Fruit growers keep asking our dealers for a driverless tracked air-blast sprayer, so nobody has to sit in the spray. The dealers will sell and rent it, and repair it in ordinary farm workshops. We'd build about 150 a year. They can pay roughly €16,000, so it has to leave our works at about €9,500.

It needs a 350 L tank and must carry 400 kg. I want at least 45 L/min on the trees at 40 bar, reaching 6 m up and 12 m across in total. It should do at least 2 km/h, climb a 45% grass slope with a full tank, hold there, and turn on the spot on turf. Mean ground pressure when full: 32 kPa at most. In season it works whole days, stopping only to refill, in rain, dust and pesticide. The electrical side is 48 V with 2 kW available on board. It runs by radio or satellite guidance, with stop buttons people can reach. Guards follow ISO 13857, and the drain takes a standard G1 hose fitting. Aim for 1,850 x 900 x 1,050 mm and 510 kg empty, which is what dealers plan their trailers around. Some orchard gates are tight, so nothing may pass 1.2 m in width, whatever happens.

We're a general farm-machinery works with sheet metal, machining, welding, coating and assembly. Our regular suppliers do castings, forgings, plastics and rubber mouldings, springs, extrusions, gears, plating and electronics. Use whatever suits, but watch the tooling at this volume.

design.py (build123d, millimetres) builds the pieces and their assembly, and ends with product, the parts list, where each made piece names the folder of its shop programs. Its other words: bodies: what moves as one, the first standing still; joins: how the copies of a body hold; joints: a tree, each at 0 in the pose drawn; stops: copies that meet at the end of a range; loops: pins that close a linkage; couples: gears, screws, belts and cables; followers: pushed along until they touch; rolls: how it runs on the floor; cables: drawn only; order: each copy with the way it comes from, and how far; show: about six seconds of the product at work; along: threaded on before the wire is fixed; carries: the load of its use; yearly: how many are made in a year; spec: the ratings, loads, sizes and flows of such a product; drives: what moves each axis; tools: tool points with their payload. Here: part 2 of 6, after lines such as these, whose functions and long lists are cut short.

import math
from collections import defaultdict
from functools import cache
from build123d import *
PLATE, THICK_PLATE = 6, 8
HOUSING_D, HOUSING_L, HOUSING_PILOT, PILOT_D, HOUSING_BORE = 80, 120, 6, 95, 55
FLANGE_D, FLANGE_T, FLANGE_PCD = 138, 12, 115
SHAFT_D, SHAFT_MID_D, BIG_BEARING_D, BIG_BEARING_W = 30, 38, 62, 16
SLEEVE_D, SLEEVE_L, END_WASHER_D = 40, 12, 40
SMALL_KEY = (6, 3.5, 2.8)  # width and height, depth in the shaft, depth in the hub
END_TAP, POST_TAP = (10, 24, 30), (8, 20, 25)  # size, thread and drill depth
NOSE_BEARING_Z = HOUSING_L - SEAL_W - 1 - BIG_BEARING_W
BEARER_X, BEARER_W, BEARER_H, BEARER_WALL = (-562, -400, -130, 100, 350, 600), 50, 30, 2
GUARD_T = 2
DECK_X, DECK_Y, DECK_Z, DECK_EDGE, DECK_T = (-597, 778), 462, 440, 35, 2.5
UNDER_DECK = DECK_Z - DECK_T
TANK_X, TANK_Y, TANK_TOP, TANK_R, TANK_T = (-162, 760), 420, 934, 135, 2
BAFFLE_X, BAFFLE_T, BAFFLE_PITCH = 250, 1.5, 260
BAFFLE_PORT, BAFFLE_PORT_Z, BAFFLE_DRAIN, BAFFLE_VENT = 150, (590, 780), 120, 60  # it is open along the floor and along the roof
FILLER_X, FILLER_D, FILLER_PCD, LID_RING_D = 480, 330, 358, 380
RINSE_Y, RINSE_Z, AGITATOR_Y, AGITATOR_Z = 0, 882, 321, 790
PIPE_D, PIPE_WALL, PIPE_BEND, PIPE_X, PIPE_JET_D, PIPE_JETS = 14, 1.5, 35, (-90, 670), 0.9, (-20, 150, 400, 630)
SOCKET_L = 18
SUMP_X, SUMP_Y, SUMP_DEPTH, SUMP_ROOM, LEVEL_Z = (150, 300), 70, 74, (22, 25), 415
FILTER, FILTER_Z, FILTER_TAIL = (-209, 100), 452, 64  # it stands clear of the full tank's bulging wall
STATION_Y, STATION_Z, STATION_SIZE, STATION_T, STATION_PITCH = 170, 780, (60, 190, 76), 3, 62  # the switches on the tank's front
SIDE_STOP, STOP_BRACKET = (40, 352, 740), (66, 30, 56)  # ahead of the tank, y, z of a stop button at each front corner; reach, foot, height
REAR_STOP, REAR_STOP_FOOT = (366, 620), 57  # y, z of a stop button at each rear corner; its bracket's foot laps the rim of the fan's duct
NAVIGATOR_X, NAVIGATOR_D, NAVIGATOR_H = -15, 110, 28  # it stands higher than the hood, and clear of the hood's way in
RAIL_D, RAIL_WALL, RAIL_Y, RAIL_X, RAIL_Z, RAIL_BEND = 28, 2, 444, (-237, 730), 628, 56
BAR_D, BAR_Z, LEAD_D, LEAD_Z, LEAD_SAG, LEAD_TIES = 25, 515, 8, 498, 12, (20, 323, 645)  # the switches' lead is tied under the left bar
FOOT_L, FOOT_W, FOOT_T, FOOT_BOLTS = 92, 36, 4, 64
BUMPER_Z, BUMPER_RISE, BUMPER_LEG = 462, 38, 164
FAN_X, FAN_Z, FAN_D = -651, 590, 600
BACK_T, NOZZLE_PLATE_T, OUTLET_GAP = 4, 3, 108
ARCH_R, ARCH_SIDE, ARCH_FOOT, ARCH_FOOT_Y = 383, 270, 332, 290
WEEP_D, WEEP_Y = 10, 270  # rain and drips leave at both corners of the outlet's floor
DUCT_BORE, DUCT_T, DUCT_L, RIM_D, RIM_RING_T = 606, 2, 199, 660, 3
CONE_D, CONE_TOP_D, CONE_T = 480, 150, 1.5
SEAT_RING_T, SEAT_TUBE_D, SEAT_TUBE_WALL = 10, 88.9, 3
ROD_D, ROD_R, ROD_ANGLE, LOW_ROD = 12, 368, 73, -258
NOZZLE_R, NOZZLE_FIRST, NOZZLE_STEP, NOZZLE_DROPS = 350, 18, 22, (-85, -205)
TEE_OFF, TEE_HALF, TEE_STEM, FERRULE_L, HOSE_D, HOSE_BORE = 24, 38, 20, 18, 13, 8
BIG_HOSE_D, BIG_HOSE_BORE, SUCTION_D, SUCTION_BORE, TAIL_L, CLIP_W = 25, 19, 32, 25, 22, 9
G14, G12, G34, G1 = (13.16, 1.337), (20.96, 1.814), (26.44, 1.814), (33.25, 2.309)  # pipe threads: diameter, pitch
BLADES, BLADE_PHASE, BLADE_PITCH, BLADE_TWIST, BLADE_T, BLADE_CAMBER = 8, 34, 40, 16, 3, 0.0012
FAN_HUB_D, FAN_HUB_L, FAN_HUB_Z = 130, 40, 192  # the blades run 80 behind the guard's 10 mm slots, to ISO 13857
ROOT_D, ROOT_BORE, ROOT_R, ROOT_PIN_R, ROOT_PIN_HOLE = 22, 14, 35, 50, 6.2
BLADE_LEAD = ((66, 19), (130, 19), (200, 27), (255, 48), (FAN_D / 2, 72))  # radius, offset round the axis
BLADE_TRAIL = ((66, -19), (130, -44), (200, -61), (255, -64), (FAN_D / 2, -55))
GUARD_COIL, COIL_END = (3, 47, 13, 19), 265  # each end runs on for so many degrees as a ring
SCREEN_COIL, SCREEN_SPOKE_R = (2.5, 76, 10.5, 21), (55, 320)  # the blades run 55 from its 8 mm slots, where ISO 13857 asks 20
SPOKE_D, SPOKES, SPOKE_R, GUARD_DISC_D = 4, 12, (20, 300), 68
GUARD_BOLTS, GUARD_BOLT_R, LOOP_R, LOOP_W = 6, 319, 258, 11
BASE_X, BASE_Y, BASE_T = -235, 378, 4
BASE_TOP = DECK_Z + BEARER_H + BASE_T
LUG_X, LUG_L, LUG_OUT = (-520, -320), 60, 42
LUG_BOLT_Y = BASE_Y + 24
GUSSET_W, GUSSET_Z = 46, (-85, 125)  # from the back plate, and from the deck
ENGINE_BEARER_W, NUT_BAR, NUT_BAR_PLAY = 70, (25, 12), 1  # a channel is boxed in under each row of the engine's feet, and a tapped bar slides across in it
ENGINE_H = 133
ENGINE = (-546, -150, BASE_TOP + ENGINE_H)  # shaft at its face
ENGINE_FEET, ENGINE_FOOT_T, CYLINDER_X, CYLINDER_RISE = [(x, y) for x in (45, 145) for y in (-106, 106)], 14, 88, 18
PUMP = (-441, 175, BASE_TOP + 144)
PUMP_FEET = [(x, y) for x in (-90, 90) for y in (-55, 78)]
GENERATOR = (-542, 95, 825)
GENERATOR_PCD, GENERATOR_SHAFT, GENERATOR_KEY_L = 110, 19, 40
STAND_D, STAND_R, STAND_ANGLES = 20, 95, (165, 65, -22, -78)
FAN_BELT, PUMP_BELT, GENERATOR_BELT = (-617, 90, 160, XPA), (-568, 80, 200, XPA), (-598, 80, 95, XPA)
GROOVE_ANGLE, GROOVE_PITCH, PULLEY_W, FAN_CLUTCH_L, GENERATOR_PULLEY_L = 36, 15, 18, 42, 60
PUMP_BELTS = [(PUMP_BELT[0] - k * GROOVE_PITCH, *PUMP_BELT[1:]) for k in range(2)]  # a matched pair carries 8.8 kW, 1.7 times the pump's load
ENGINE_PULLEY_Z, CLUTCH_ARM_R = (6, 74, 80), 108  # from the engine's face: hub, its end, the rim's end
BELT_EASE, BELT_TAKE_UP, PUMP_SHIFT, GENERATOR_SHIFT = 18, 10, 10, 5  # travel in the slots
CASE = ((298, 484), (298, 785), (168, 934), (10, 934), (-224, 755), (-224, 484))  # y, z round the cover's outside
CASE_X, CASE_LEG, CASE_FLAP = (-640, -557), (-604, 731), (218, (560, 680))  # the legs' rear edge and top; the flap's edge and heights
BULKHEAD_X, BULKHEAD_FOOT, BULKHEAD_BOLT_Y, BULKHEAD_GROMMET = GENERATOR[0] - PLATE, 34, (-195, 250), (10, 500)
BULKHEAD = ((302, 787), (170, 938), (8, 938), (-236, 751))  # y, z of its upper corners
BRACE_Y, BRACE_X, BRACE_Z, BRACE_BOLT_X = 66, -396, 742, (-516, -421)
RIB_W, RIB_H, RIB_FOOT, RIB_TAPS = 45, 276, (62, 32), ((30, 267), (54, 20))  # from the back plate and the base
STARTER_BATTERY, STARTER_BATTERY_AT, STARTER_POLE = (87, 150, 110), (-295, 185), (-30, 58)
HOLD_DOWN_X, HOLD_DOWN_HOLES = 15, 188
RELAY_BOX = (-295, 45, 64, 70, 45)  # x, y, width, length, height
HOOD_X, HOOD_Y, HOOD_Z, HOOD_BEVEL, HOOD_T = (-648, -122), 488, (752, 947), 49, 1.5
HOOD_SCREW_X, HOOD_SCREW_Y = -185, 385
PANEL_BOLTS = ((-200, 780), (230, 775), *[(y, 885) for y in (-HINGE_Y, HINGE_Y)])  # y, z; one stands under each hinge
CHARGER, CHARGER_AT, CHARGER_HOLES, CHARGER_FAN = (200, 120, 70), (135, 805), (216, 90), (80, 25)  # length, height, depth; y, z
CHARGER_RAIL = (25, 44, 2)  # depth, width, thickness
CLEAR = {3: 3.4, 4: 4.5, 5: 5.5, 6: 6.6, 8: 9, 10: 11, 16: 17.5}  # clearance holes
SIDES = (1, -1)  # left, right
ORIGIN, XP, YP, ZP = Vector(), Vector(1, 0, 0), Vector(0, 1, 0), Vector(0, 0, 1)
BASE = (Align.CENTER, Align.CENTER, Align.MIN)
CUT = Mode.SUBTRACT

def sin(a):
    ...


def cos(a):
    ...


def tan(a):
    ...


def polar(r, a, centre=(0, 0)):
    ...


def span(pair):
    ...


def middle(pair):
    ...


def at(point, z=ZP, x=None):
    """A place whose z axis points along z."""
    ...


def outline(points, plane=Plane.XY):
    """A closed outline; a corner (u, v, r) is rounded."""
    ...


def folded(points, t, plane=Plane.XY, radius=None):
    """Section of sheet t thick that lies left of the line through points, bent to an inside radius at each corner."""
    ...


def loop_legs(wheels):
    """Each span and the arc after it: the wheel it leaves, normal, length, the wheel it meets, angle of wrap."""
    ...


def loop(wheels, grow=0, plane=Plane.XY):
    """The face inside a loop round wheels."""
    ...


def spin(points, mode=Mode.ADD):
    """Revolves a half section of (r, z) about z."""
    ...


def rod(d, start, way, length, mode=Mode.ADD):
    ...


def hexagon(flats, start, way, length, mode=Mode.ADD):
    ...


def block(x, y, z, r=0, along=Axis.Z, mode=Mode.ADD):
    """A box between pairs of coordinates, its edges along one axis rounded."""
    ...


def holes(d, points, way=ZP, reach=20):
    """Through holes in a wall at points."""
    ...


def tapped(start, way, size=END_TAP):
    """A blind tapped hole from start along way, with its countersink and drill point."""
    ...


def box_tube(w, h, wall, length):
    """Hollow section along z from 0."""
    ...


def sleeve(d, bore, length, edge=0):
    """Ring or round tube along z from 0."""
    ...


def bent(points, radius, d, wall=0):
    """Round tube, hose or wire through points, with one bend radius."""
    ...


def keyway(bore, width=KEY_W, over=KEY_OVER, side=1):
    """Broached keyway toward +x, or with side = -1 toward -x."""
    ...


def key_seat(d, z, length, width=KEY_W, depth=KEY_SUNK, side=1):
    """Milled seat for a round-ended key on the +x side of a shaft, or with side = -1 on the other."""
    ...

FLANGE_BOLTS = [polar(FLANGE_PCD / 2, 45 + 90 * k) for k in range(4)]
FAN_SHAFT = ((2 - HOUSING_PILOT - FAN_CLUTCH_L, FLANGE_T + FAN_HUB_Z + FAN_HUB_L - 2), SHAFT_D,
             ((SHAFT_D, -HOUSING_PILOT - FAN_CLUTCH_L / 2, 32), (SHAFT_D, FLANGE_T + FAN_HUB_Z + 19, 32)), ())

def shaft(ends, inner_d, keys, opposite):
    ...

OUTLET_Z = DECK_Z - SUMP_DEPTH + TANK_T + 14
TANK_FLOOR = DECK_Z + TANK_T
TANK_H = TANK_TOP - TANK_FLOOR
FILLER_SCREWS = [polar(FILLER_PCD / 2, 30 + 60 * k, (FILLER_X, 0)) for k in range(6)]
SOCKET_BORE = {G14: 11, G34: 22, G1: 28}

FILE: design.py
@cache
def make_sump():
    """z = 0 is the floor's underside."""
    with BuildPart() as sump:
        section = [(-SUMP_Y, 0), (-SUMP_Y, -SUMP_DEPTH), (SUMP_Y, -SUMP_DEPTH), (SUMP_Y, 0)]
        extrude(folded(section, TANK_T, Plane.YZ.offset(SUMP_X[0])), span(SUMP_X), dir=XP)
        holes(SOCKET_BORE[G14], [(middle(SUMP_X), -SUMP_Y, LEVEL_Z - DECK_Z)], YP)
    return sump.part


@cache
def make_sump_end():
    y, low = SUMP_Y + 4, -SUMP_DEPTH - 6
    with BuildPart() as end:
        extrude(outline([(-y, 0), (-y, low, 6), (y, low, 6), (y, 0)], Plane.YZ), TANK_T, dir=XP)
        holes(SOCKET_BORE[G1], [ZP * (OUTLET_Z - DECK_Z)], XP)
    return end.part


def tank_wall(t, ports):
    """A wall across the tank, from x = 0; ports are (y, z, diameter)."""
    y, top, r = TANK_Y - TANK_T, TANK_H - TANK_T, TANK_R - TANK_T
    with BuildPart() as wall:
        extrude(outline([(-y, 0), (y, 0), (y, top, r), (-y, top, r)], Plane.YZ), t, dir=XP)
        for py, pz, d in ports:
            holes(d, [(0, py, pz - TANK_FLOOR)], XP)
    return wall.part


@cache
def make_tank_rear():
    return tank_wall(TANK_T, [(AGITATOR_Y, AGITATOR_Z, SOCKET_BORE[G14]), (RINSE_Y, RINSE_Z, SOCKET_BORE[G14])])


@cache
def make_tank_front():
    return tank_wall(TANK_T, [])


@cache
def make_tank_baffle():
    columns = (-BAFFLE_PITCH, 0, BAFFLE_PITCH)
    ports = [(y, z, BAFFLE_PORT) for y in columns for z in BAFFLE_PORT_Z]
    drains = [(y, TANK_FLOOR, BAFFLE_DRAIN) for y in (-AGITATOR_Y, 0, AGITATOR_Y)]
    return tank_wall(BAFFLE_T, ports + drains + [(y, TANK_TOP - TANK_T, BAFFLE_VENT) for y in columns])


PIPE_Z = (AGITATOR_Z - TANK_FLOOR, PIPE_D / 2)
PIPE_POINTS = [(TANK_X[0] + TANK_T, 0, PIPE_Z[0]), (PIPE_X[0], 0, PIPE_Z[0]), (PIPE_X[0], 0, PIPE_Z[1]), (PIPE_X[1], 0, PIPE_Z[1])]


@cache
def make_agitator_pipe():
    with BuildPart() as pipe:
        add(bent(PIPE_POINTS, PIPE_BEND, PIPE_D, PIPE_WALL))
        for x in PIPE_JETS:
            rod(PIPE_JET_D, (x, 0, PIPE_Z[1]), -YP, PIPE_D, CUT)
    return pipe.part


@cache
def make_pipe_cap():
    """Shuts the pipe's end, and stands on the floor."""
    with BuildPart() as cap:
        extrude(outline([(-PIPE_D, 0), (PIPE_D, 0), (PIPE_D, PIPE_D + 6, 5), (-PIPE_D, PIPE_D + 6, 5)], Plane.YZ), TANK_T, dir=XP)
    return cap.part


def weld_socket(thread):
    return sleeve(round(thread[0]) + 7, thread[0], SOCKET_L, 1)


@cache
def make_socket_g1():
    return weld_socket(G1)


@cache
def make_socket_g34():
    return weld_socket(G34)


@cache
def make_socket_g14():
    return weld_socket(G14)


HOSE_TAIL_L = 39


@cache
def make_hose_tail():
    """Its G1 thread points to -z."""
    with BuildPart() as tail:
        rod(G1[0], ORIGIN, -ZP, 14)
        hexagon(38, ORIGIN, ZP, 9)
        rod(SUCTION_BORE, ORIGIN, ZP, HOSE_TAIL_L)
        holes(SUCTION_BORE - 3, [ORIGIN], reach=HOSE_TAIL_L)
    return tail.part


# Drain valve, from its inlet along x; its outlet points down, and takes a G1 hose tail
BALL_X, BALL_D, SPOUT_X, SPOUT_Z, LEVER_Y, LEVER_W = 39, 38, 84, (-48, -34), (35, 39), 20


@cache
def make_drain_valve():
    bore, pin = SUCTION_BORE - 3, LEVER_W / 2 + 2.5
    with BuildPart() as body:
        hexagon(41, ORIGIN, XP, 16)
        rod(48, XP * 16, XP, 46)
        rod(38, XP * 62, XP, 42)
        rod(36, XP * SPOUT_X, -ZP, -SPOUT_Z[0])
        hexagon(41, (SPOUT_X, 0, SPOUT_Z[0]), ZP, span(SPOUT_Z) + 4)
        rod(22, XP * BALL_X, YP, LEVER_Y[0] - 1)
        rod(46, (BALL_X, LEVER_Y[0] - 5, 0), YP, 4)
        for x, z in ((-pin, -15), (15, pin)):  # the lever's stops
            rod(5, (BALL_X + x, LEVER_Y[0] - 1, z), YP, 5)
        rod(G1[0], ORIGIN, XP, 14, CUT)
        rod(bore, ORIGIN, XP, SPOUT_X + 12, CUT)
        rod(bore - 1, XP * SPOUT_X, -ZP, -SPOUT_Z[0], CUT)
        rod(G1[0], (SPOUT_X, 0, SPOUT_Z[0]), ZP, span(SPOUT_Z), CUT)
        rod(10.1, XP * BALL_X, YP, LEVER_Y[1], CUT)
        with Locations(XP * BALL_X):
            Sphere(BALL_D / 2 + 0.1, mode=CUT)
    return body.part


@cache
def make_drain_lever():
    """With stem and ball; it hangs down when the valve is shut."""
    with BuildPart() as lever:
        with Locations(XP * BALL_X):
            Sphere(BALL_D / 2)
        rod(10, XP * BALL_X, YP, LEVER_Y[1])
        block((BALL_X - LEVER_W / 2, BALL_X + LEVER_W / 2), LEVER_Y, (-95, LEVER_W / 2), 9, Axis.Y)
        holes(SUCTION_BORE - 3, [XP * BALL_X])
    return lever.part


@cache
def make_level_switch():
    with BuildPart() as switch:
        rod(G14[0], ORIGIN, -ZP, 12)
        rod(8, ORIGIN, -ZP, 26)  # prism
        hexagon(17, ORIGIN, ZP, 8)
        rod(12, ORIGIN, ZP, 24)
    return switch.part


def elbow(thread, hose_bore, rise, reach, stem=12):
    """Swivel elbow: its thread points to -z, its hose tail to +x."""
    with BuildPart() as fitting:
        rod(thread[0], ORIGIN, -ZP, stem)
        hexagon(round(thread[0]) + 4, ORIGIN, ZP, 5)
        rod(hose_bore + 7, ORIGIN, ZP, rise + hose_bore / 2 + 3)
        rod(hose_bore, ZP * rise, XP, reach)
        rod(hose_bore - 2, ZP * -stem, ZP, stem - 2 + rise + hose_bore / 2, CUT)
        rod(hose_bore - 3, ZP * rise, XP, reach, CUT)
    return fitting.part


JET_ELBOW = (G34, BIG_HOSE_BORE, 21, 40)
JET_STEM, RINSE_HEAD, RINSE_JET_D = 12, (10, 50), 1.2  # thread; diameter and reach of the head in the tank; its five jets
DECK_ELBOW, BACK_NUT_H = (G1, SUCTION_BORE, UNDER_DECK - OUTLET_Z, 50, 28), 8


@cache
def make_jet_elbow():
    return elbow(*JET_ELBOW)


@cache
def make_agitator_tee():
    return feed_fitting(SIDES, JET_STEM)


@cache
def make_rinse_elbow():
    """Its cock is opened to wash the tank, with 15 L/min at 20 bar; the plug is left out"""
    (d, reach), top = RINSE_HEAD, TEE_OFF + 6
    with BuildPart() as fitting:
        add(feed_fitting((-1,), JET_STEM))
        block((-14, 14), (-3, 3), (top, top + 9), 2)
        rod(d, ZP * -JET_STEM, -ZP, reach - JET_STEM)
        rod(HOSE_BORE - 2, ORIGIN, -ZP, reach - 2, CUT)
        for way in (XP, YP, ZP):
            holes(RINSE_JET_D, [ZP * (6 - reach)], way, d)
    return fitting.part


@cache
def make_deck_elbow():
    return elbow(*DECK_ELBOW)


FILTER_OUT, FILTER_UNION = 124, UNDER_DECK + DECK_ELBOW[4] - FILTER_Z


@cache
def make_suction_filter():
    """Its G1 union points down, its hose tail to +y."""
    with BuildPart() as body:
        hexagon(40, ORIGIN, ZP, 18)
        rod(36, ORIGIN, ZP, 46)
        rod(76, ZP * 46, ZP, 140)
        rod(84, ZP * 148, ZP, 22)
        rod(SUCTION_BORE, ZP * FILTER_OUT, YP, FILTER_TAIL)
        rod(G1[0], ORIGIN, ZP, FILTER_UNION, CUT)
        rod(SUCTION_BORE - 2, ORIGIN, ZP, 50, CUT)
        rod(68, ZP * 50, ZP, 132, CUT)
        rod(SUCTION_BORE - 3, ZP * FILTER_OUT, YP, FILTER_TAIL, CUT)
    return body.part


LID_THREAD, LID_RING_H, NECK_VENT = (316, 6), 9, 8


@cache
def make_lid_ring():
    r, thread = FILLER_D / 2 - 0.5, LID_THREAD[0] / 2
    with BuildPart() as ring:
        spin([(thread, LID_RING_H), (r + 4, LID_RING_H), (r + 5, 5), (LID_RING_D / 2 - 2, 5), (LID_RING_D / 2, 0), (r, 0), (r, -24), (thread - 10, -24),
              (thread - 10, -20), (thread, -20)])
        holes(5.2, [(x - FILLER_X, y) for x, y in FILLER_SCREWS])
        for way in (XP, YP):  # they let the air out from under the roof while it is filled
            holes(NECK_VENT, [ZP * -(TANK_T + NECK_VENT / 2 - 1)], way, FILLER_D)
    return ring.part


@cache
def make_lid():
    r = LID_THREAD[0] / 2
    with BuildPart() as lid:
        spin([(14, 4), (r + 8, 4), (r + 10, 0), (r, 0), (r, -24), (80, -24), (74, 0), (14, 0)])
        for s in SIDES:  # grips
            extrude(outline([(s * 82, 3), (s * 160, 3), (s * 150, 12), (s * 100, 22), (s * 82, 22)], Plane.XZ), 12, both=True)
    return lid.part


@cache
def make_breather():
    with BuildPart() as cap:
        spin([(0, 24), (70, 24, 5), (76, 4), (13.9, 4), (13.9, -2), (8, -2), (8, 18), (0, 18)])
        rod(8, (0, 0, 12), XP, 80, CUT)
    return cap.part


@cache
def make_strainer():
    r = LID_THREAD[0] / 2 - 11
    with BuildPart() as basket:
        spin([(0, -150), (r - 25, -150), (r, 0), (r + 10, 0), (r + 10, 4.9), (r - 2, 4.9), (r - 27, -148), (0, -148)])
        with GridLocations(22, 0, 7, 1):
            Box(8, 150, 400, mode=CUT)
    return basket.part


# Weld-on folding handle; x is its hinge, z points away from the wall
HANDLE_W, HANDLE_DROP, HANDLE_WIRE, HANDLE_OFF = 88, 38, 5, 4.5


@cache
def make_handle_clip():
    with BuildPart() as clip:
        rod(2 * HANDLE_OFF, (-HANDLE_W / 2 + 14, 0, HANDLE_OFF), XP, HANDLE_W - 28)
        block((-HANDLE_W / 2 + 14, HANDLE_W / 2 - 14), (-3, 10), (0, 1.5))
        holes(HANDLE_WIRE + 0.4, [ZP * HANDLE_OFF], XP, HANDLE_W)
    return clip.part


@cache
def make_handle_bail():
    x, z = HANDLE_W / 2, HANDLE_OFF
    return bent([(4, 0, z), (x, 0, z), (x, -HANDLE_DROP, z), (-x, -HANDLE_DROP, z), (-x, 0, z), (-4, 0, z)], 9, HANDLE_WIRE)


HOOD_BRACKET_H, HOOD_BRACKET_W, HOOD_BRACKET_T = 150, 36, 3


@cache
def make_hood_bracket():
    """z = 0 is its top, x = 0 the tank's rear wall."""
    reach = TANK_X[0] - HOOD_SCREW_X
    with BuildPart() as bracket:
        extrude(folded([(0, -HOOD_BRACKET_H), (0, 0), (-reach - 16, 0)], HOOD_BRACKET_T, Plane.XZ), HOOD_BRACKET_W / 2, both=True)
        holes(CLEAR[6], [(-reach, 0, 0)], reach=5)
    return bracket.part


PANEL_HOLE = 22.5  # 22 mm operators to IEC 60947-5-1
STATION_HOLES = [Vector(STATION_SIZE[0], k * STATION_PITCH, -STATION_SIZE[2] / 2 - 4) for k in (1, 0, -1)]  # stop button, main switch, charging socket


@cache
def make_switch_bracket():
    """z = 0 is its top, x = 0 the tank's front wall."""
    depth, width, height = STATION_SIZE
    with BuildPart() as bracket:
        extrude(folded([(depth, -height), (depth, 0), (0, 0)], STATION_T, Plane.XZ), width / 2, both=True)
        holes(PANEL_HOLE, STATION_HOLES, XP, 5)
    return bracket.part


def stop_bracket(foot):
    """x = 0 is the wall that its foot is welded to, y = 0 the face that the button stands on."""
    reach, _, height = STOP_BRACKET
    with BuildPart() as bracket:
        extrude(folded([(reach, 0), (0, 0), (0, -foot)], STATION_T), height / 2, both=True)
        holes(PANEL_HOLE, [XP * SIDE_STOP[0]], YP, 5)
    return bracket.part


@cache
def make_stop_bracket():
    return stop_bracket(STOP_BRACKET[1])


@cache
def make_rear_stop_bracket():
    return stop_bracket(REAR_STOP_FOOT)


@cache
def make_charger_rail():
    """x = 0 is the tank's rear wall."""
    depth, width, t = CHARGER_RAIL
    with BuildPart() as channel:
        extrude(folded([(0, width / 2), (-depth, width / 2), (-depth, -width / 2), (0, -width / 2)], t), CHARGER[1] / 2, both=True)
        holes(CLEAR[6], [(-depth, 0, s * CHARGER_HOLES[1] / 2) for s in SIDES], XP, 5)
    return channel.part


@cache
def make_navigator():
    with BuildPart() as dome:
        spin([(0, 0), (NAVIGATOR_D / 2, 0), (NAVIGATOR_D / 2, NAVIGATOR_H, 12), (0, NAVIGATOR_H)])
    return dome.part


# ---------------------------------------------------------------- rails; z = 0 is the top of the feet

RAIL_FOOT_Z = DECK_Z + FOOT_T
HOOP_POINTS = [(0, 0, 0), (0, 0, RAIL_Z - RAIL_FOOT_Z), (span(RAIL_X), 0, RAIL_Z - RAIL_FOOT_Z), (span(RAIL_X), 0, 0)]
BUMPER_START = 10  # the uncut ends stand this far ahead of the posts' axes
BUMPER_POINTS = [(u * cos(BUMPER_RISE), s * RAIL_Y, u * sin(BUMPER_RISE)) for u, s in ((BUMPER_START, 1), (BUMPER_LEG, 1), (BUMPER_LEG, -1), (BUMPER_START, -1))]


@cache
def make_rail_hoop():
    return bent(HOOP_POINTS, RAIL_BEND, RAIL_D, RAIL_WALL)


BAR_END = 10  # the bar is sawn this short of the posts' axes, then coped


@cache
def make_rail_bar():
    with BuildPart() as bar:
        rod(BAR_D, XP * BAR_END, XP, span(RAIL_X) - 2 * BAR_END)
        rod(BAR_D - 2 * RAIL_WALL, ORIGIN, XP, span(RAIL_X), CUT)
        holes(RAIL_D, [ORIGIN, XP * span(RAIL_X)])
    return bar.part


@cache
def make_bumper():
    with BuildPart() as bumper:
        add(bent(BUMPER_POINTS, RAIL_BEND, RAIL_D, RAIL_WALL))
        holes(RAIL_D, [YP * s * RAIL_Y for s in SIDES], reach=80)
    return bumper.part


@cache
def make_bumper_brace():
    """From the front post's skin to the bumper's leg, in line with the lower bar."""
    def leg(z):
        return (z + BAR_Z - BUMPER_Z - RAIL_D / 2 / cos(BUMPER_RISE)) / tan(BUMPER_RISE)

    with BuildPart() as brace:
        extrude(outline([(RAIL_D / 2, -10), (leg(-10), -10), (leg(12), 12), (RAIL_D / 2, 12)], Plane.XZ), PLATE / 2, both=True)
    return brace.part


@cache
def make_rail_foot():
    with BuildPart() as foot:
        with BuildSketch():
            RectangleRounded(FOOT_L, FOOT_W, 6)
            with GridLocations(FOOT_BOLTS, 0, 2, 1):
                Circle(CLEAR[8] / 2, mode=CUT)
            Circle(3, mode=CUT)  # vent
        extrude(amount=-FOOT_T)
    return foot.part


# ---------------------------------------------------------------- fan housing; z runs rearward along the fan's axis, x to the right, y up

def on_fan(y, z):
    """A point of the product, in the fan's plane."""
    return -y, z - FAN_Z


NOZZLE_ARC = [(*polar(NOZZLE_R, 90 - NOZZLE_FIRST - k * NOZZLE_STEP), 90 - NOZZLE_FIRST - k * NOZZLE_STEP) for k in range(4)]
NOZZLES = NOZZLE_ARC + [(NOZZLE_ARC[-1][0], y, 0) for y in NOZZLE_DROPS]  # right side, from the top: x, y, aim
RODS = [(0, ROD_R)] + [(s * x, y) for s in SIDES for x, y in (polar(ROD_R, 90 - ROD_ANGLE), (ROD_R, LOW_ROD))]
STANDS = [polar(STAND_R, a, GENERATOR[1:]) for a in STAND_ANGLES]
CLUTCH_TAP = (-CLUTCH_ARM_R, 0, 0)


def arch():
    with BuildSketch() as plate:
        with BuildLine():
            ThreePointArc((ARCH_R, 0), (0, ARCH_R), (-ARCH_R, 0))
            Polyline((-ARCH_R, 0), (-ARCH_R, -ARCH_SIDE), (-ARCH_FOOT_Y, -ARCH_FOOT), (ARCH_FOOT_Y, -ARCH_FOOT), (ARCH_R, -ARCH_SIDE), (ARCH_R, 0))
        make_face()
        fillet(plate.vertices().filter_by(lambda v: v.Y < -1), 10)
    return plate.sketch


@cache
def make_back_plate():
    with BuildPart() as plate:
        extrude(arch(), BACK_T)
        holes(HOUSING_D + 0.3, [ORIGIN])
        holes(CLEAR[8], FLANGE_BOLTS)
        holes(ROD_D + 0.2, RODS)
        holes(CLEAR[6], [on_fan(*p) for p in PANEL_BOLTS])
        holes(5, [CLUTCH_TAP])  # M5
    return plate.part


@cache
def make_nozzle_plate():
    with BuildPart() as plate:
        extrude(arch(), NOZZLE_PLATE_T)
        holes(DUCT_BORE, [ORIGIN])
        holes(13.5, [(s * x, y) for s in SIDES for x, y, _ in NOZZLES])
    return plate.part


@cache
def make_spacer_rod():
    return sleeve(ROD_D, 0, BACK_T + OUTLET_GAP)


@cache
def make_outlet_floor():
    slope = (ARCH_FOOT - ARCH_SIDE) / (ARCH_R - ARCH_FOOT_Y)
    low, end = 6 - ARCH_FOOT, ARCH_R - 28
    half = [(ARCH_FOOT_Y - 2, low), (end, low + slope * (end - ARCH_FOOT_Y + 2))]
    with BuildPart() as floor:
        extrude(folded([(-x, y) for x, y in half[::-1]] + half, DUCT_T), OUTLET_GAP)
        holes(WEEP_D, [(s * WEEP_Y, low, OUTLET_GAP / 2) for s in SIDES], YP, 5)
    return floor.part


@cache
def make_seat_ring():
    with BuildPart() as ring:
        add(sleeve(FLANGE_D + 6, HOUSING_D + 0.3, SEAT_RING_T))
        holes(8, FLANGE_BOLTS)
    return ring.part


CONE_HOLE, CONE_BEND = HOUSING_D + 2, 8
CONE_DEPTH = OUTLET_GAP - SPOKE_D  # the screen's spokes lie between its top and the nozzle plate
CONE_H = CONE_DEPTH - CONE_T * math.cos(math.atan2(CONE_DEPTH - CONE_T, (CONE_D - CONE_TOP_D) / 2))


@cache
def make_cone():
    """Its flat top's outside is z = 0."""
    with BuildPart() as cone:
        wall = folded([(CONE_HOLE / 2, 0), (CONE_TOP_D / 2, 0), (CONE_D / 2, CONE_H)], CONE_T, Plane.XZ, CONE_BEND)
        revolve(wall, Axis.Z)
    return cone.part


GUARD_BOLT_ANGLES = [90 + k * 360 / GUARD_BOLTS for k in range(GUARD_BOLTS)]


@cache
def make_seat_tube():
    """Ties the bearing's seat to the cone's top, so that the back plate doesn't flex under the impeller."""
    return sleeve(SEAT_TUBE_D, SEAT_TUBE_D - 2 * SEAT_TUBE_WALL, CONE_DEPTH - CONE_T - SEAT_RING_T)


@cache
def make_duct():
    return sleeve(DUCT_BORE + 2 * DUCT_T, DUCT_BORE, DUCT_L)


@cache
def make_duct_ring():
    return sleeve(RIM_D, DUCT_BORE + 2 * DUCT_T + 0.2, RIM_RING_T)


@cache
def make_duct_rim():
    with BuildPart() as rim:
        add(make_duct_ring())
        holes(CLEAR[6], [polar(GUARD_BOLT_R, a) for a in GUARD_BOLT_ANGLES])
    return rim.part


# Impeller. A blade runs along x; z is square to its root, which is pitched in the hub.
# Blades are paired by weight, and the whole is balanced to G 6.3 by drilling the hub's face; those holes are left out
BLADE_START, BLADE_END = BLADE_LEAD[0][0], FAN_D / 2 + 4


def blade_section(x, half, above, below):
    """Section at x through a sheet that follows the blade's twist and camber; its hollow side pushes the air toward -z."""
    f = max(x - BLADE_START, 0) / (BLADE_END - BLADE_START)
    rise = [(y, -f * (y * tan(BLADE_TWIST) + BLADE_CAMBER * y * y)) for y in (-half, 0, half)]
    top, bottom = ([Vector(x, y, z + lift) for y, z in rise] for lift in (above, -below))
    return Wire([Edge.make_spline(top, parameters=[0, 1, 2]), Edge.make_line(top[2], bottom[2]),
                 Edge.make_spline(bottom[::-1], parameters=[0, 1, 2]), Edge.make_line(bottom[0], top[0])])


def blade_point(r, offset):
    """Where a point at radius r, offset round the fan's axis, lies in the blade's plan."""
    x = r if r == BLADE_START else math.sqrt(r * r - offset * offset)
    f, y = (x - BLADE_START) / (BLADE_END - BLADE_START), offset
    for _ in range(8):
        y = (offset - f * (y * tan(BLADE_TWIST) + BLADE_CAMBER * y * y) * sin(BLADE_PITCH)) / cos(BLADE_PITCH)
    return x, y


ROOT_RIB = 116  # the root runs out into the blade here
ROOT_CORE = [(ROOT_R, 0), (ROOT_R, ROOT_BORE / 2), (BLADE_START, ROOT_BORE / 2 - 0.5), (ROOT_RIB - 3, 1), (ROOT_RIB - 3, 0)]


@cache
def make_fan_blade(drilled=True):
    lead, trail = ([blade_point(*p) for p in edge] for edge in (BLADE_LEAD, BLADE_TRAIL))
    with BuildPart() as blade:
        loft([Face(blade_section(x, 110, t / 2, t / 2)) for x, t in ((BLADE_START - 0.5, BLADE_T), (BLADE_END, BLADE_T - 0.6))], ruled=True)
        with BuildSketch(Plane.XY.offset(-60)):
            with BuildLine():
                Spline(*lead)
                ThreePointArc(lead[-1], blade_point(FAN_D / 2, 8), trail[-1])
                Spline(*trail[::-1])
                Line(trail[0], lead[0])
            make_face()
        extrude(amount=120, mode=Mode.INTERSECT)
        revolve(outline([(ROOT_R, 0), (ROOT_R, ROOT_D / 2 - 0.7), (ROOT_R + 0.6, ROOT_D / 2 - 0.1), (BLADE_START + 2, ROOT_D / 2 - 0.1),
                         (ROOT_RIB, 2.1), (ROOT_RIB, 0)]), Axis.X)
        revolve(outline(ROOT_CORE), Axis.X, mode=CUT)
        if drilled:
            holes(ROOT_PIN_HOLE, [XP * ROOT_PIN_R], (0, sin(BLADE_PITCH), cos(BLADE_PITCH)))
    return blade.part


HUB_SOCKETS = [(k + 0.5) * 360 / BLADES for k in range(BLADES)]
SOCKET_FLOOR = ROOT_R - 1


@cache
def make_fan_hub():
    r, bore = FAN_HUB_D / 2, SHAFT_D / 2
    with BuildPart() as hub:
        spin([(bore + 0.8, 0), (r - 2, 0), (r, 2), (r, FAN_HUB_L - 2), (r - 2, FAN_HUB_L), (bore + 0.8, FAN_HUB_L), (bore, FAN_HUB_L - 0.8), (bore, 0.8)])
        keyway(SHAFT_D)
        with Locations(*[at((*polar(SOCKET_FLOOR, a), FAN_HUB_L / 2), (*polar(-1, a), 0)) for a in HUB_SOCKETS]):
            Cylinder(ROOT_D / 2, r, align=(Align.CENTER, Align.CENTER, Align.MAX), mode=CUT)
            Cone(ROOT_D / 2, 0, ROOT_D / 2 / tan(59), align=BASE, mode=CUT)
        holes(ROOT_PIN_HOLE, [polar(ROOT_PIN_R, a) for a in HUB_SOCKETS], reach=2 * FAN_HUB_L)
    return hub.part


@cache
def make_fan_shaft():
    return shaft(*FAN_SHAFT)


@cache
def make_fan_sleeve():
    return sleeve(SLEEVE_D, SHAFT_D + 0.1, FLANGE_T + FAN_HUB_Z - NOSE_BEARING_Z - BIG_BEARING_W, 0.8)

# Guard and screen. Their spirals are wound in half turns about two centres
def coil_radii(first, pitch, turns):
    """The inner ring, each half turn, and the outer ring."""
    halves = [first + k * pitch / 2 for k in range(2 * turns + 1)]
    return halves[0] - pitch / 4, halves, halves[-1] + pitch / 4


def spiral(wire, first, pitch, turns):
    inner, halves, outer = coil_radii(first, pitch, turns)
    with BuildPart() as coil:
        with BuildLine() as path:
            CenterArc((0, 0), inner, -COIL_END, COIL_END)
            for k, r in enumerate(halves):
                CenterArc(((-1) ** (k + 1) * pitch / 4, 0), r, 180 * k, 180)
            CenterArc((0, 0), outer, 180, COIL_END)
        with BuildSketch(Plane(polar(inner, -COIL_END), z_dir=polar(1, 90 - COIL_END))):
            Circle(wire / 2)
        sweep(path=path.wire())
    return coil.part


@cache
def make_guard_coil():
    return spiral(*GUARD_COIL)


@cache
def make_guard_spoke():
    return sleeve(SPOKE_D, 0, span(SPOKE_R))


@cache
def make_screen_coil():
    return spiral(*SCREEN_COIL)


@cache
def make_screen_spoke():
    return sleeve(SPOKE_D, 0, span(SCREEN_SPOKE_R))


@cache
def make_guard_loop():
    """Along x from the fan's axis, round a guard bolt."""
    y = LOOP_W / 2
    with BuildPart() as hairpin:
        with BuildLine() as path:
            Line((LOOP_R, -y), (GUARD_BOLT_R, -y))
            CenterArc((GUARD_BOLT_R, 0), y, -90, 180)
            Line((GUARD_BOLT_R, y), (LOOP_R, y))
        with BuildSketch(Plane.YZ.offset(LOOP_R)):
            with Locations((-y, 0)):
                Circle(SPOKE_D / 2)
        sweep(path=path.wire())
    return hairpin.part


@cache
def make_guard_disc():
    return sleeve(GUARD_DISC_D, 0, DUCT_T)


# Spray fittings; z = 0 is the nozzle plate's rear face
CRIMPS = (7, 14)  # the rings pressed into a ferrule, from its mouth


def feed_fitting(ends, stem=TEE_STEM):
    """Crimped tee or elbow; its run lies along y, its G1/4 branch points to -z."""
    with BuildPart() as tee:
        rod(G14[0], ORIGIN, -ZP, stem)
        hexagon(17, ORIGIN, ZP, 7)
        rod(12, ORIGIN, ZP, TEE_OFF)
        rod(14, (0, -9, TEE_OFF), YP, 18)
        for s in ends:
            rod(14, (0, 0, TEE_OFF), YP * s, TEE_HALF)
            rod(16, (0, s * (TEE_HALF - FERRULE_L - 3), TEE_OFF), YP * s, FERRULE_L + 3)
            for back in CRIMPS:
                add(sleeve(18, 14.8, 2.5).moved(at((0, s * (TEE_HALF - back), TEE_OFF), YP * s)), mode=CUT)
        for s in ends:
            rod(HOSE_D, (0, s * TEE_HALF, TEE_OFF), YP * -s, FERRULE_L, CUT)
            rod(HOSE_BORE, (0, -s * 4, TEE_OFF), YP * s, TEE_HALF, CUT)
        rod(HOSE_BORE - 2, ZP * TEE_OFF, -ZP, TEE_OFF + stem, CUT)
    return tee.part


@cache
def make_feed_tee():
    return feed_fitting(SIDES)


@cache
def make_feed_elbow():
    return feed_fitting((-1,))


def feed_hose(a, b):
    """Hose between two neighbouring fittings (x, y, aim); it starts along -y from the first one's middle."""
    turn, gap = b[2] - a[2], Vector(b[0] - a[0], b[1] - a[1]).rotate(Axis.Z, -a[2])
    way = Vector(0, -1).rotate(Axis.Z, turn)
    with BuildPart() as hose:
        with BuildLine() as path:
            Line((0, FERRULE_L - TEE_HALF), (0, -TEE_HALF))
            if turn:
                Spline((0, -TEE_HALF), gap - way * TEE_HALF, tangents=[(0, -1), way])
            else:
                Line((0, -TEE_HALF), gap - way * TEE_HALF)
            Line(gap - way * TEE_HALF, gap - way * (TEE_HALF - FERRULE_L))
        with BuildSketch(Plane.XZ.offset(TEE_HALF - FERRULE_L)):
            Circle(HOSE_D / 2)
            Circle(HOSE_BORE / 2, mode=CUT)
        sweep(path=path.wire())
    return hose.part


@cache
def make_arc_hose():
    return feed_hose(*NOZZLES[:2])


@cache
def make_knee_hose():
    return feed_hose(*NOZZLES[3:5])


@cache
def make_drop_hose():
    return feed_hose(*NOZZLES[4:6])


# Twin roll-over nozzle; z = 0 is the plate's front face, +z points into the air stream
# A thin nut clamps the tee to the plate. The nozzle is aimed, then locked by its own union nut, which is drawn as one with its body
HEAD_Z, HEAD_ARM, TEE_NUT_H, UNION_Z = 50, 44, 5, (6, TEE_STEM - NOZZLE_PLATE_T)


@cache
def make_nozzle_body():
    with BuildPart() as body:
        hexagon(19, ZP * UNION_Z[0], ZP, 15)
        rod(15, ZP * UNION_Z[0], ZP, 24)
        rod(26, ZP * 28, ZP, HEAD_Z - 39)
        rod(12, ZP * 28, ZP, HEAD_Z - 16)
        hexagon(15, ZP * (HEAD_Z + 11), ZP, 5)
        rod(G14[0], ORIGIN, ZP, UNION_Z[1], CUT)
        rod(HOSE_BORE - 2, ORIGIN, ZP, HEAD_Z + 3, CUT)
        rod(4, ZP * HEAD_Z, XP, 7, CUT)  # the one port: only the tip that points outward sprays
    return body.part


@cache
def make_nozzle_head():
    with BuildPart() as head:
        rod(22, ZP * (HEAD_Z - 11), ZP, 22)
        rod(14, (10 - HEAD_ARM, 0, HEAD_Z), XP, 2 * HEAD_ARM - 20)
        for s in SIDES:
            hexagon(18, (s * (HEAD_ARM - 14), 0, HEAD_Z), XP * s, 9)
            rod(15, (s * (HEAD_ARM - 6), 0, HEAD_Z), XP * s, 6)
        holes(12.1, [ZP * HEAD_Z])
        holes(4, [ZP * HEAD_Z], XP, HEAD_ARM - 2)
        holes(1.3, [ZP * HEAD_Z], XP, HEAD_ARM)
    return head.part


# ---------------------------------------------------------------- engine base; z = 0 is the deck's top, x as in the product

BASE_H = BASE_TOP - DECK_Z
BASE_BEARER_Y, BASE_BEAM_X = (BRACE_Y + 19, PUMP[1] + 15), BASE_X - BASE_T - BEARER_W / 2
BASE_BEARER_L, BASE_BEAM_Y = BASE_BEAM_X - BEARER_W / 2 - FAN_X, BASE_Y - 2 * BASE_T
ENGINE_ROWS, SLOT_OFF = sorted({ENGINE[1] + y for _, y in ENGINE_FEET}), (BELT_EASE - BELT_TAKE_UP) / 2
NUT_BAR_TAPS = sorted({ENGINE[0] + x - FAN_X for x, _ in ENGINE_FEET})
PUMP_BOLTS = [(PUMP[0] + x, PUMP[1] + y) for x, y in PUMP_FEET]
BULKHEAD_BOLTS, BRACE_BOLTS = [(BULKHEAD_X - 22, y) for y in BULKHEAD_BOLT_Y], [(x, BRACE_Y - 24) for x in BRACE_BOLT_X]
HOLD_DOWN_TAPS = [(STARTER_BATTERY_AT[0] + HOLD_DOWN_X, STARTER_BATTERY_AT[1] + s * HOLD_DOWN_HOLES / 2) for s in SIDES]
EAR, EAR_T = 14, 3  # by which the electric units are screwed down
RELAY_TAPS = [(RELAY_BOX[0] + s * (RELAY_BOX[3] + EAR) / 2, RELAY_BOX[1]) for s in SIDES]


@cache
def make_engine_base():
    with BuildPart() as base:
        extrude(folded([(BASE_Y, 0), (BASE_Y, BASE_H), (-BASE_Y, BASE_H), (-BASE_Y, 0)], BASE_T, Plane.YZ.offset(FAN_X)), BASE_X - FAN_X - 3 * BASE_T, dir=XP)
        extrude(folded([(BASE_X, 0), (BASE_X, BASE_H), (FAN_X, BASE_H)], BASE_T, Plane.XZ), BASE_Y - 3 * BASE_T, both=True)
        with BuildSketch(Plane.XY.offset(BASE_H)):
            with Locations(*[(ENGINE[0] + x, ENGINE[1] + y + SLOT_OFF) for x, y in ENGINE_FEET]):
                SlotCenterToCenter(BELT_EASE + BELT_TAKE_UP, CLEAR[10], rotation=90)
            with Locations(*PUMP_BOLTS, *BULKHEAD_BOLTS, *BRACE_BOLTS):  # over weld nuts
                Circle(CLEAR[8] / 2)
            with Locations(*HOLD_DOWN_TAPS, *RELAY_TAPS):  # M5
                Circle(2.5)
        extrude(amount=-BASE_T, mode=CUT)
    return base.part


@cache
def make_base_bearer():
    return box_tube(BEARER_W, BEARER_H, BEARER_WALL, BASE_BEARER_L)


@cache
def make_base_beam():
    """Ties the bearers' front ends."""
    return box_tube(BEARER_W, BEARER_H, BEARER_WALL, 2 * BASE_BEAM_Y)


@cache
def make_engine_bearer():
    """x = 0 is the back plate."""
    half = ENGINE_BEARER_W / 2
    with BuildPart() as channel:
        extrude(folded([(-half, BEARER_H), (-half, 0), (half, 0), (half, BEARER_H)], BASE_T, Plane.YZ), BASE_BEARER_L, dir=XP)
        holes(CLEAR[10], [XP * x for x in NUT_BAR_TAPS], reach=5)  # drains
    return channel.part


@cache
def make_nut_bar():
    """x = 0 is the back plate. Its ends keep its threads under the slots."""
    w, t = NUT_BAR
    with BuildPart() as bar:
        block((NUT_BAR_PLAY, BASE_BEARER_L - NUT_BAR_PLAY), (-w / 2, w / 2), (-t / 2, t / 2))
        holes(10, [XP * x for x in NUT_BAR_TAPS])  # M10
    return bar.part


@cache
def make_base_lug():
    """y runs outward from the base's skirt."""
    half, h = LUG_L / 2, BASE_H - 2
    with BuildPart() as lug:
        extrude(folded([(-half, h), (-half, 0), (half, 0), (half, h)], BASE_T, Plane.XZ), LUG_OUT, dir=YP)
        extrude(outline([(LUG_OUT, h - 6), (LUG_OUT, h), (LUG_OUT - 14, h)], Plane.YZ), LUG_L, both=True, mode=CUT)
        holes(CLEAR[10], [(0, LUG_BOLT_Y - BASE_Y)], reach=5)
    return lug.part


@cache
def make_base_gusset():
    """x = 0 is the back plate."""
    low, high = GUSSET_Z
    with BuildPart() as gusset:
        extrude(outline([(0, low), (6, low), (GUSSET_W, 2), (GUSSET_W, BASE_H - 4), (6, high), (0, high)], Plane.XZ), BASE_T / 2, both=True)
    return gusset.part


# ---------------------------------------------------------------- belt case, as in the product

RIB_Y = (CASE[0][0] - GUARD_T - BASE_T / 2, CASE[-1][0] + GUARD_T + BASE_T / 2)  # left, right
GROMMET_HOLE = 18


@cache
def make_bulkhead():
    x, (left, right) = BULKHEAD_X, (BULKHEAD[0][0], BULKHEAD[-1][0])
    with BuildPart() as wall:
        extrude(folded([(x - BULKHEAD_FOOT, BASE_TOP), (x, BASE_TOP), (x, HOOD_Z[1])], BASE_T, Plane.XZ.offset(-left)), left - right, dir=-YP)
        extrude(outline([(right, BASE_TOP), (left, BASE_TOP), *BULKHEAD], Plane.YZ.offset(x)), 2 * BULKHEAD_FOOT, both=True, mode=Mode.INTERSECT)
        through = (x - 10, x + 10)
        block(through, (ENGINE[1] - 62, ENGINE[1] + 70), (ENGINE[2] - 55, ENGINE[2] + 60), 30, Axis.X, CUT)  # the engine's pulley passes through
        block(through, (PUMP[1] - 49, left + 40), (PUMP[2] - 31, PUMP[2] + 31), 30, Axis.X, CUT)  # the pump slides in from the left
        holes(114, [(x, *GENERATOR[1:])], XP, 10)
        holes(CLEAR[8], [(x, *p) for p in STANDS], XP, 10)
        holes(GROMMET_HOLE, [(x, *BULKHEAD_GROMMET)], XP, 10)
        holes(CLEAR[8], [(*p, BASE_TOP) for p in BULKHEAD_BOLTS], reach=5)
    return wall.part


@cache
def make_bulkhead_brace():
    with BuildPart() as brace:
        section = [(BRACE_Y - BULKHEAD_FOOT - 2, BASE_TOP), (BRACE_Y, BASE_TOP), (BRACE_Y, BRACE_Z)]
        extrude(folded(section, BASE_T, Plane.YZ.offset(BULKHEAD_X)), BRACE_X - BULKHEAD_X, dir=XP)
        extrude(outline([(BULKHEAD_X + 17, BRACE_Z), (BRACE_X, BASE_TOP + 24), (BRACE_X, BRACE_Z)], Plane.XZ), 2 * BRACE_Y, both=True, mode=CUT)
        holes(CLEAR[8], [(*p, BASE_TOP) for p in BRACE_BOLTS], reach=5)
    return brace.part


@cache
def make_guard_rib():
    """x = 0 is the back plate, z = 0 the base."""
    w, h = RIB_FOOT
    with BuildPart() as rib:
        with BuildSketch(Plane.XZ):
            add(outline([(0, 0), (w, 0), (w, h, 3), (RIB_W, h, 3), (RIB_W, RIB_H, 3), (0, RIB_H)]))
            with Locations(*RIB_TAPS):  # M5
                Circle(2.5, mode=CUT)
        extrude(amount=BASE_T / 2, both=True)
    return rib.part


CASE_SCREWS = [[Vector(FAN_X + x, y, BASE_TOP + z) for x, z in RIB_TAPS] for y in (CASE[0][0], CASE[-1][0])]  # left, right


@cache
def make_belt_cover():
    """Its flap closes the pump's slot in the bulkhead."""
    (edge, heights), left, front = CASE_FLAP, CASE[0][0], CASE_X[1] + 2 * GUARD_T
    with BuildPart() as cover:
        extrude(folded(CASE, GUARD_T, Plane.YZ.offset(CASE_X[0])), span(CASE_X), dir=XP)
        block((FAN_X, CASE_LEG[0]), (-BASE_Y, BASE_Y), (DECK_Z, CASE_LEG[1]), 3, Axis.Y, CUT)
        extrude(folded([(front, edge), (front, left), (CASE_X[1] - 10, left)], GUARD_T, Plane.XY.offset(heights[0])), span(heights), dir=ZP)
        holes(CLEAR[5], CASE_SCREWS[0] + CASE_SCREWS[1], YP, 5)
    return cover.part


# ---------------------------------------------------------------- engine, about its shaft at the rear face

CYLINDER = at((CYLINDER_X, 0, 0), (0, -cos(CYLINDER_RISE), sin(CYLINDER_RISE)), XP)  # z runs up the bore, y is upward
HEAD_TOP, ENGINE_SHAFT, ENGINE_SHAFT_L, ENGINE_L = 258, 25, 72, 190
CYLINDER_FIN, FINNED, HEAD_FINS = (128, 124, 14), (112, 200), (207, 218, 229, 240)
VALVE_COVER = (100, 6, 30, 54)  # flats, rim, height, dish
MUFFLER_Z, FUEL_TANK_Z, OIL_FILLER = 165, 135, ((16, -72, -78), (0, -1, 1), 44)


@cache
def make_engine_block():
    with BuildPart() as cylinder:
        block((-44, 44), (-44, 44), (60, 200), 16)
        with BuildSketch(*[Plane.XY.offset(z) for z in range(*FINNED, 11)]):  # fins
            RectangleRounded(*CYLINDER_FIN)
        extrude(amount=4)
        block((-56, 56), (-56, 56), (200, HEAD_TOP), 20)
        for z in HEAD_FINS:
            block((-52, 52), (-62, 62), (z, z + 4), 14)
        rod(20, (-50, 0, 228), -XP, 26)  # spark plug
        rod(38, (50, 0, 226), XP, 66)  # carburettor, with its flange, float bowl and the bowl's bolt
        block((58, 64), (-22, 22), (196, 256), 16, Axis.X)
        rod(46, (88, 0, 226), -YP, 52)
        rod(50, (88, -22, 226), -YP, 4)
        hexagon(14, (88, -52, 226), -YP, 7)
        rod(12, (88, 0, 226), YP, 36)
        rod(76, ZP * 60, ZP, 160, CUT)
    with BuildPart() as engine:
        block((0, ENGINE_L), (-88, 88), (-105, 105), 34, Axis.X)
        block((20, 170), (-72, 72), (ENGINE_FOOT_T - ENGINE_H, -90))
        block((25, 165), (-124, 124), (-ENGINE_H, ENGINE_FOOT_T - ENGINE_H), 12)
        rod(70, ORIGIN, -XP, 4)
        add(cylinder.part.moved(CYLINDER))
        rod(32, (CYLINDER_X - 24, -200, 100), ZP, MUFFLER_Z - 100)  # exhaust pipe
        for x in (35, 155):  # posts under the fuel tank
            block((x - 12, x + 12), (-40, 40), (100, FUEL_TANK_Z))
        rod(30, *OIL_FILLER)
        block((10, ENGINE_L - 10), (-78, 78), (-95, 95), 28, Axis.X, CUT)
        holes(ENGINE_SHAFT + 0.2, [ORIGIN], XP, 2 * ENGINE_L)
        holes(CLEAR[10], [(*p, -ENGINE_H) for p in ENGINE_FEET], reach=ENGINE_FOOT_T)
    return engine.part


@cache
def make_cylinder_cowl():
    """Leads the cooling air round the rear of the fins."""
    w, h, r = CYLINDER_FIN
    with BuildPart() as cowl:
        with BuildSketch(Plane.XY.offset(FINNED[0])):
            RectangleRounded(w + 2, h + 2, r + 1)
            RectangleRounded(w, h, r, mode=CUT)
            with Locations((r + 8, 0)):
                Rectangle(w, 2 * h, mode=CUT)
        extrude(amount=span(FINNED))
    return cowl.part


@cache
def make_crankshaft():
    """z runs rearward."""
    with BuildPart() as crank:
        rod(ENGINE_SHAFT, ZP * ENGINE_SHAFT_L, -ZP, ENGINE_SHAFT_L + ENGINE_L + 60)
        rod(40, ZP * 5, ZP, 1)
        for x in (CYLINDER_X - 38, CYLINDER_X + 18):
            rod(120, ZP * -x, -ZP, 20)  # webs
        rod(200, ZP * -(ENGINE_L + 12), -ZP, 44)  # flywheel and cooling fan
        key_seat(ENGINE_SHAFT, 38, 50)
        tapped(ZP * ENGINE_SHAFT_L, -ZP)
    return crank.part


@cache
def make_valve_cover():
    """A pressing: flat rim, blended crown, and a dish round its bolt."""
    flats, rim, height, dish = VALVE_COVER
    with BuildPart() as cover:
        with BuildSketch() as plan:
            RegularPolygon(flats / 2, 6, major_radius=False, rotation=90)
            fillet(plan.vertices(), 28)
            offset(amount=-rim)
        extrude(amount=height, taper=8)
        fillet(cover.edges().group_by(Axis.Z)[-1], 7)
        with BuildSketch():
            offset(plan.sketch, rim)
        extrude(amount=4)
        with Locations(ZP * (height - 2)):
            Cone(13, dish / 2, 4, mode=CUT)
        rod(22, ZP * (height - 4), ZP, 5)
        hexagon(12, ZP * (height + 1), ZP, 6)
    return cover.part


@cache
def make_engine_shroud():
    with BuildPart() as shroud:
        rod(252, XP * ENGINE_L, XP, 88)
        fillet(shroud.edges().filter_by(GeomType.CIRCLE).sort_by(Axis.X)[-1], 22)
        rod(172, XP * (ENGINE_L + 88), XP, 44)  # recoil starter
        chamfer(shroud.edges().filter_by(GeomType.CIRCLE).sort_by(Axis.X)[-1], 14)
        rod(224, XP * ENGINE_L, XP, 70, CUT)
        rod(120, XP * ENGINE_L, XP, 126, CUT)
        for k in range(12):
            rod(14, (ENGINE_L + 120, *polar(44, 30 * k)), XP, 20, CUT)
    return shroud.part


@cache
def make_fuel_tank():
    with BuildPart() as tank:
        block((10, 310), (-85, 135), (FUEL_TANK_Z, 285))
        fillet(tank.edges(), 28)
        rod(64, (170, 25, 285), ZP, 24)
    return tank.part


@cache
def make_muffler():
    with BuildPart() as muffler:
        block((-45, 125), (-296, -100), (MUFFLER_Z, 295))
        fillet(muffler.edges(), 16)
        rod(34, (15, -290, 200), -YP, 34)
        rod(28, (15, -270, 200), -YP, 60, CUT)
        for x in range(60, 115, 16):  # slots of the heat shield
            block((x - 3, x + 3), (-300, -293), (190, 270), mode=CUT)
    return muffler.part


@cache
def make_air_cleaner():
    x, y, z = CYLINDER_X + 116, -226 * cos(CYLINDER_RISE), 226 * sin(CYLINDER_RISE)
    with BuildPart() as cleaner:
        block((150, 295), (-292, -130), (MUFFLER_Z, 298))
        fillet(cleaner.edges(), 22)
        block((x, x + 38), (y - 30, y + 30), (z - 28, MUFFLER_Z + 5), 12, Axis.X)
        rod(10, (x + 19, y - 28, z + 6), -YP, 34)  # choke lever
    return cleaner.part


STARTER_AT = (112, 48)


@cache
def make_starter():
    with BuildPart() as starter:
        rod(46, (ENGINE_L, *STARTER_AT), -XP, 112)
        block((ENGINE_L - 70, ENGINE_L - 10), (STARTER_AT[0] - 18, STARTER_AT[0] + 40), (STARTER_AT[1] + 16, STARTER_AT[1] + 60), 8, Axis.X)  # solenoid
    return starter.part


@cache
def make_dipstick():
    with BuildPart() as cap:
        rod(30, ORIGIN, ZP, 8)
        block((-14, 14), (-4, 4), (8, 28), 3)
    return cap.part


# ---------------------------------------------------------------- belts and pulleys; z runs rearward

def groove(pitch_d, section, z):
    """Corners of a V groove at z, from its low side."""
    top, width, h = section
    rim, floor = (top - width) / 2 / tan(GROOVE_ANGLE / 2), h
    slope = tan(GROOVE_ANGLE / 2)
    half = [(pitch_d / 2 + rim, width / 2 + rim * slope), (pitch_d / 2 + rim - floor - 2, width / 2 + (rim - floor - 2) * slope)]
    return [(r, z - w) for r, w in half] + [(r, z + w) for r, w in half[::-1]]


def v_belt(belt, driven):
    """About the engine's shaft, in the belt's own plane."""
    _, first, second, (top, width, h) = belt
    wheels = [(0, 0, first / 2), (ENGINE[1] - driven[0], driven[1] - ENGINE[2], second / 2)]
    rim = (top - width) / 2 / tan(GROOVE_ANGLE / 2)
    corners = [(rim, top / 2), (rim - h, top / 2 - h * tan(GROOVE_ANGLE / 2))]
    corners += [(u, -w) for u, w in corners[::-1]]
    with BuildPart() as band:
        for a, normal, length, b, wrap in loop_legs(wheels):
            out, along = Vector(*polar(1, normal)), Vector(*polar(1, normal + 90))
            start, end = (Plane(polar(w[2], normal, w), x_dir=out, z_dir=along) for w in (a, b))
            extrude(outline(corners, start), length, dir=along)
            revolve(outline(corners, end), Axis((b[0], b[1], 0), ZP), wrap)
    return band.part


@cache
def make_fan_belt():
    return v_belt(FAN_BELT, (0, FAN_Z))


@cache
def make_pump_belt():
    return v_belt(PUMP_BELT, PUMP[1:])


@cache
def make_generator_belt():
    return v_belt(GENERATOR_BELT, GENERATOR[1:])


ENGINE_GROOVES = [groove(belt[1], belt[3], ENGINE[0] - belt[0]) for belt in (*PUMP_BELTS, GENERATOR_BELT, FAN_BELT)]


@cache
def make_engine_pulley():
    """Four grooves, from the engine's face; its end washer lies in a recess."""
    (start, seat, end), (first, second, third, last), bore = ENGINE_PULLEY_Z, ENGINE_GROOVES, ENGINE_SHAFT / 2
    small, large, step, recess = first[0][0], last[0][0], ENGINE[0] - FAN_BELT[0] - PULLEY_W / 2, END_WASHER_D / 2 + 4
    with BuildPart() as wheel:
        spin([(bore + 0.8, start), (small - 0.8, start), (small, start + 0.8), *first, *second, *third, (small, step), (large, step), *last, (large, end - 0.5),
              (large - 0.5, end), (recess + 0.5, end), (recess, end - 0.5), (recess, seat), (bore, seat), (bore, start + 0.8)])
        keyway(ENGINE_SHAFT)
    return wheel.part


FAN_CLUTCH_X = FAN_X + FLANGE_T + HOUSING_PILOT + FAN_CLUTCH_L  # front ends of the hubs
GENERATOR_PULLEY_X = GENERATOR[0] - PLATE - 1
CLUTCH_COIL = ((32, 56), (23, 39))  # radii, and depths from the clutch's front end


@cache
def make_generator_pulley():
    z = GENERATOR_PULLEY_X - GENERATOR_BELT[0]
    vee = groove(*GENERATOR_BELT[2:], z)
    rim, hub, r, lo, hi, end = vee[0][0], 18, GENERATOR_SHAFT / 2, z - PULLEY_W / 2, z + PULLEY_W / 2, GENERATOR_PULLEY_L
    with BuildPart() as wheel:
        spin([(r + 0.8, 0), (hub, 0), (hub, lo), (rim, lo), *vee, (rim, hi), (hub, hi), (hub, end), (r + 0.8, end), (r, end - 0.8), (r, 0.8)])
        keyway(GENERATOR_SHAFT, *SMALL_KEY[::2])
    return wheel.part


@cache
def make_fan_clutch():
    """Hub, armature and pulley, drawn engaged; the pulley's bearing is left out"""
    z, (inner, outer), depth = FAN_CLUTCH_X - FAN_BELT[0], *CLUTCH_COIL
    vee = groove(*FAN_BELT[2:], z)
    rim, bore, hub, lo, hi = vee[0][0], SHAFT_D / 2, SLEEVE_D / 2, z - PULLEY_W / 2, z + PULLEY_W / 2
    with BuildPart() as clutch:
        spin([(bore, 0), (inner - 4, 0), (inner - 4, 4), (outer + 3, 4), (outer + 3, 12), (outer, 12), (outer, lo), (rim, lo), *vee, (rim, hi), (outer + 2, hi),
              (outer + 2, depth[0] - 1), (inner - 2, depth[0] - 1), (inner - 2, depth[1]), (hub, depth[1]), (hub, FAN_CLUTCH_L), (bore, FAN_CLUTCH_L)])
        keyway(SHAFT_D)
    return clutch.part


@cache
def make_fan_clutch_coil():
    """Its arm reaches to the left, and is screwed to the back plate."""
    ((inner, outer), depth), plate, knee = CLUTCH_COIL, FAN_CLUTCH_X - FAN_X, 16 - CLUTCH_ARM_R
    with BuildPart() as coil:
        spin([(inner, depth[0]), (outer, depth[0]), (outer, depth[1]), (inner, depth[1])])
        extrude(folded([(-CLUTCH_ARM_R - 9, plate - EAR_T), (knee, plate - EAR_T), (knee, depth[1] - EAR_T), (-inner - 10, depth[1] - EAR_T)], EAR_T, Plane.XZ, 1), 10, both=True)
        holes(CLEAR[5], [(-CLUTCH_ARM_R, 0, plate)])
    return coil.part


# ---------------------------------------------------------------- generator; z runs rearward from its face

GENERATOR_BOLTS = [polar(GENERATOR_PCD / 2, a) for a in (0, 90, 180, 270)]
GENERATOR_L, GENERATOR_D, SUNK_HEAD_D = 130, 156, 17.92
BELT_LEAN = math.degrees(math.atan2(GENERATOR[2] - ENGINE[2], ENGINE[1] - GENERATOR[1]))
GENERATOR_POSTS = [(GENERATOR[1] - y, z - GENERATOR[2]) for y, z in STANDS]


@cache
def make_generator_case():
    with BuildPart() as case:
        rod(GENERATOR_D - 12, ORIGIN, -ZP, GENERATOR_L)
        with Locations(ZP * -GENERATOR_L / 2):
            with PolarLocations(GENERATOR_D / 2 - 5, 18):
                Box(10, 5, GENERATOR_L - 24)
        rod(102, ZP * -20, -ZP, GENERATOR_L - 40, CUT)
        rod(25.2, ORIGIN, -ZP, GENERATOR_L - 6, CUT)
        for p in GENERATOR_BOLTS:
            rod(8, p, -ZP, 18, CUT)
    return case.part


@cache
def make_generator_rotor():
    shoulder, end = PLATE + 1, PLATE + GENERATOR_PULLEY_L - 1
    with BuildPart() as rotor:
        rod(25, ZP * shoulder, -ZP, GENERATOR_L - 1)
        rod(100, ZP * -24, -ZP, GENERATOR_L - 48)
        rod(GENERATOR_SHAFT, ORIGIN, ZP, end)
        key_seat(GENERATOR_SHAFT, shoulder + GENERATOR_PULLEY_L / 2, GENERATOR_KEY_L, *SMALL_KEY[:2])
        tapped(ZP * end, -ZP)
    return rotor.part


@cache
def make_generator_plate():
    with BuildPart() as plate:
        with BuildSketch():
            add(loop([(*p, 20) for p in GENERATOR_POSTS]))
            Circle(GENERATOR_PCD / 2 + 15)
            Circle(15, mode=CUT)
            with Locations(*GENERATOR_POSTS):
                SlotCenterToCenter(2 * GENERATOR_SHIFT, CLEAR[8], rotation=BELT_LEAN, mode=CUT)
        extrude(amount=PLATE)
        with Locations(*[(*p, PLATE) for p in GENERATOR_BOLTS]):  # the heads lie under the bulkhead
            CounterSinkHole(CLEAR[8] / 2, SUNK_HEAD_D / 2, counter_sink_angle=90)
    return plate.part


STAND_L = BULKHEAD_X - BASE_T - FAN_X


@cache
def make_generator_post():
    with BuildPart() as post:
        add(sleeve(STAND_D, 0, STAND_L, 1))
        tapped(ZP * STAND_L, -ZP, POST_TAP)
    return post.part


# ---------------------------------------------------------------- three-plunger pump, about the middle of its crankshaft

PUMP_H, PUMP_COIL = PUMP[2] - BASE_TOP, (110, -117)
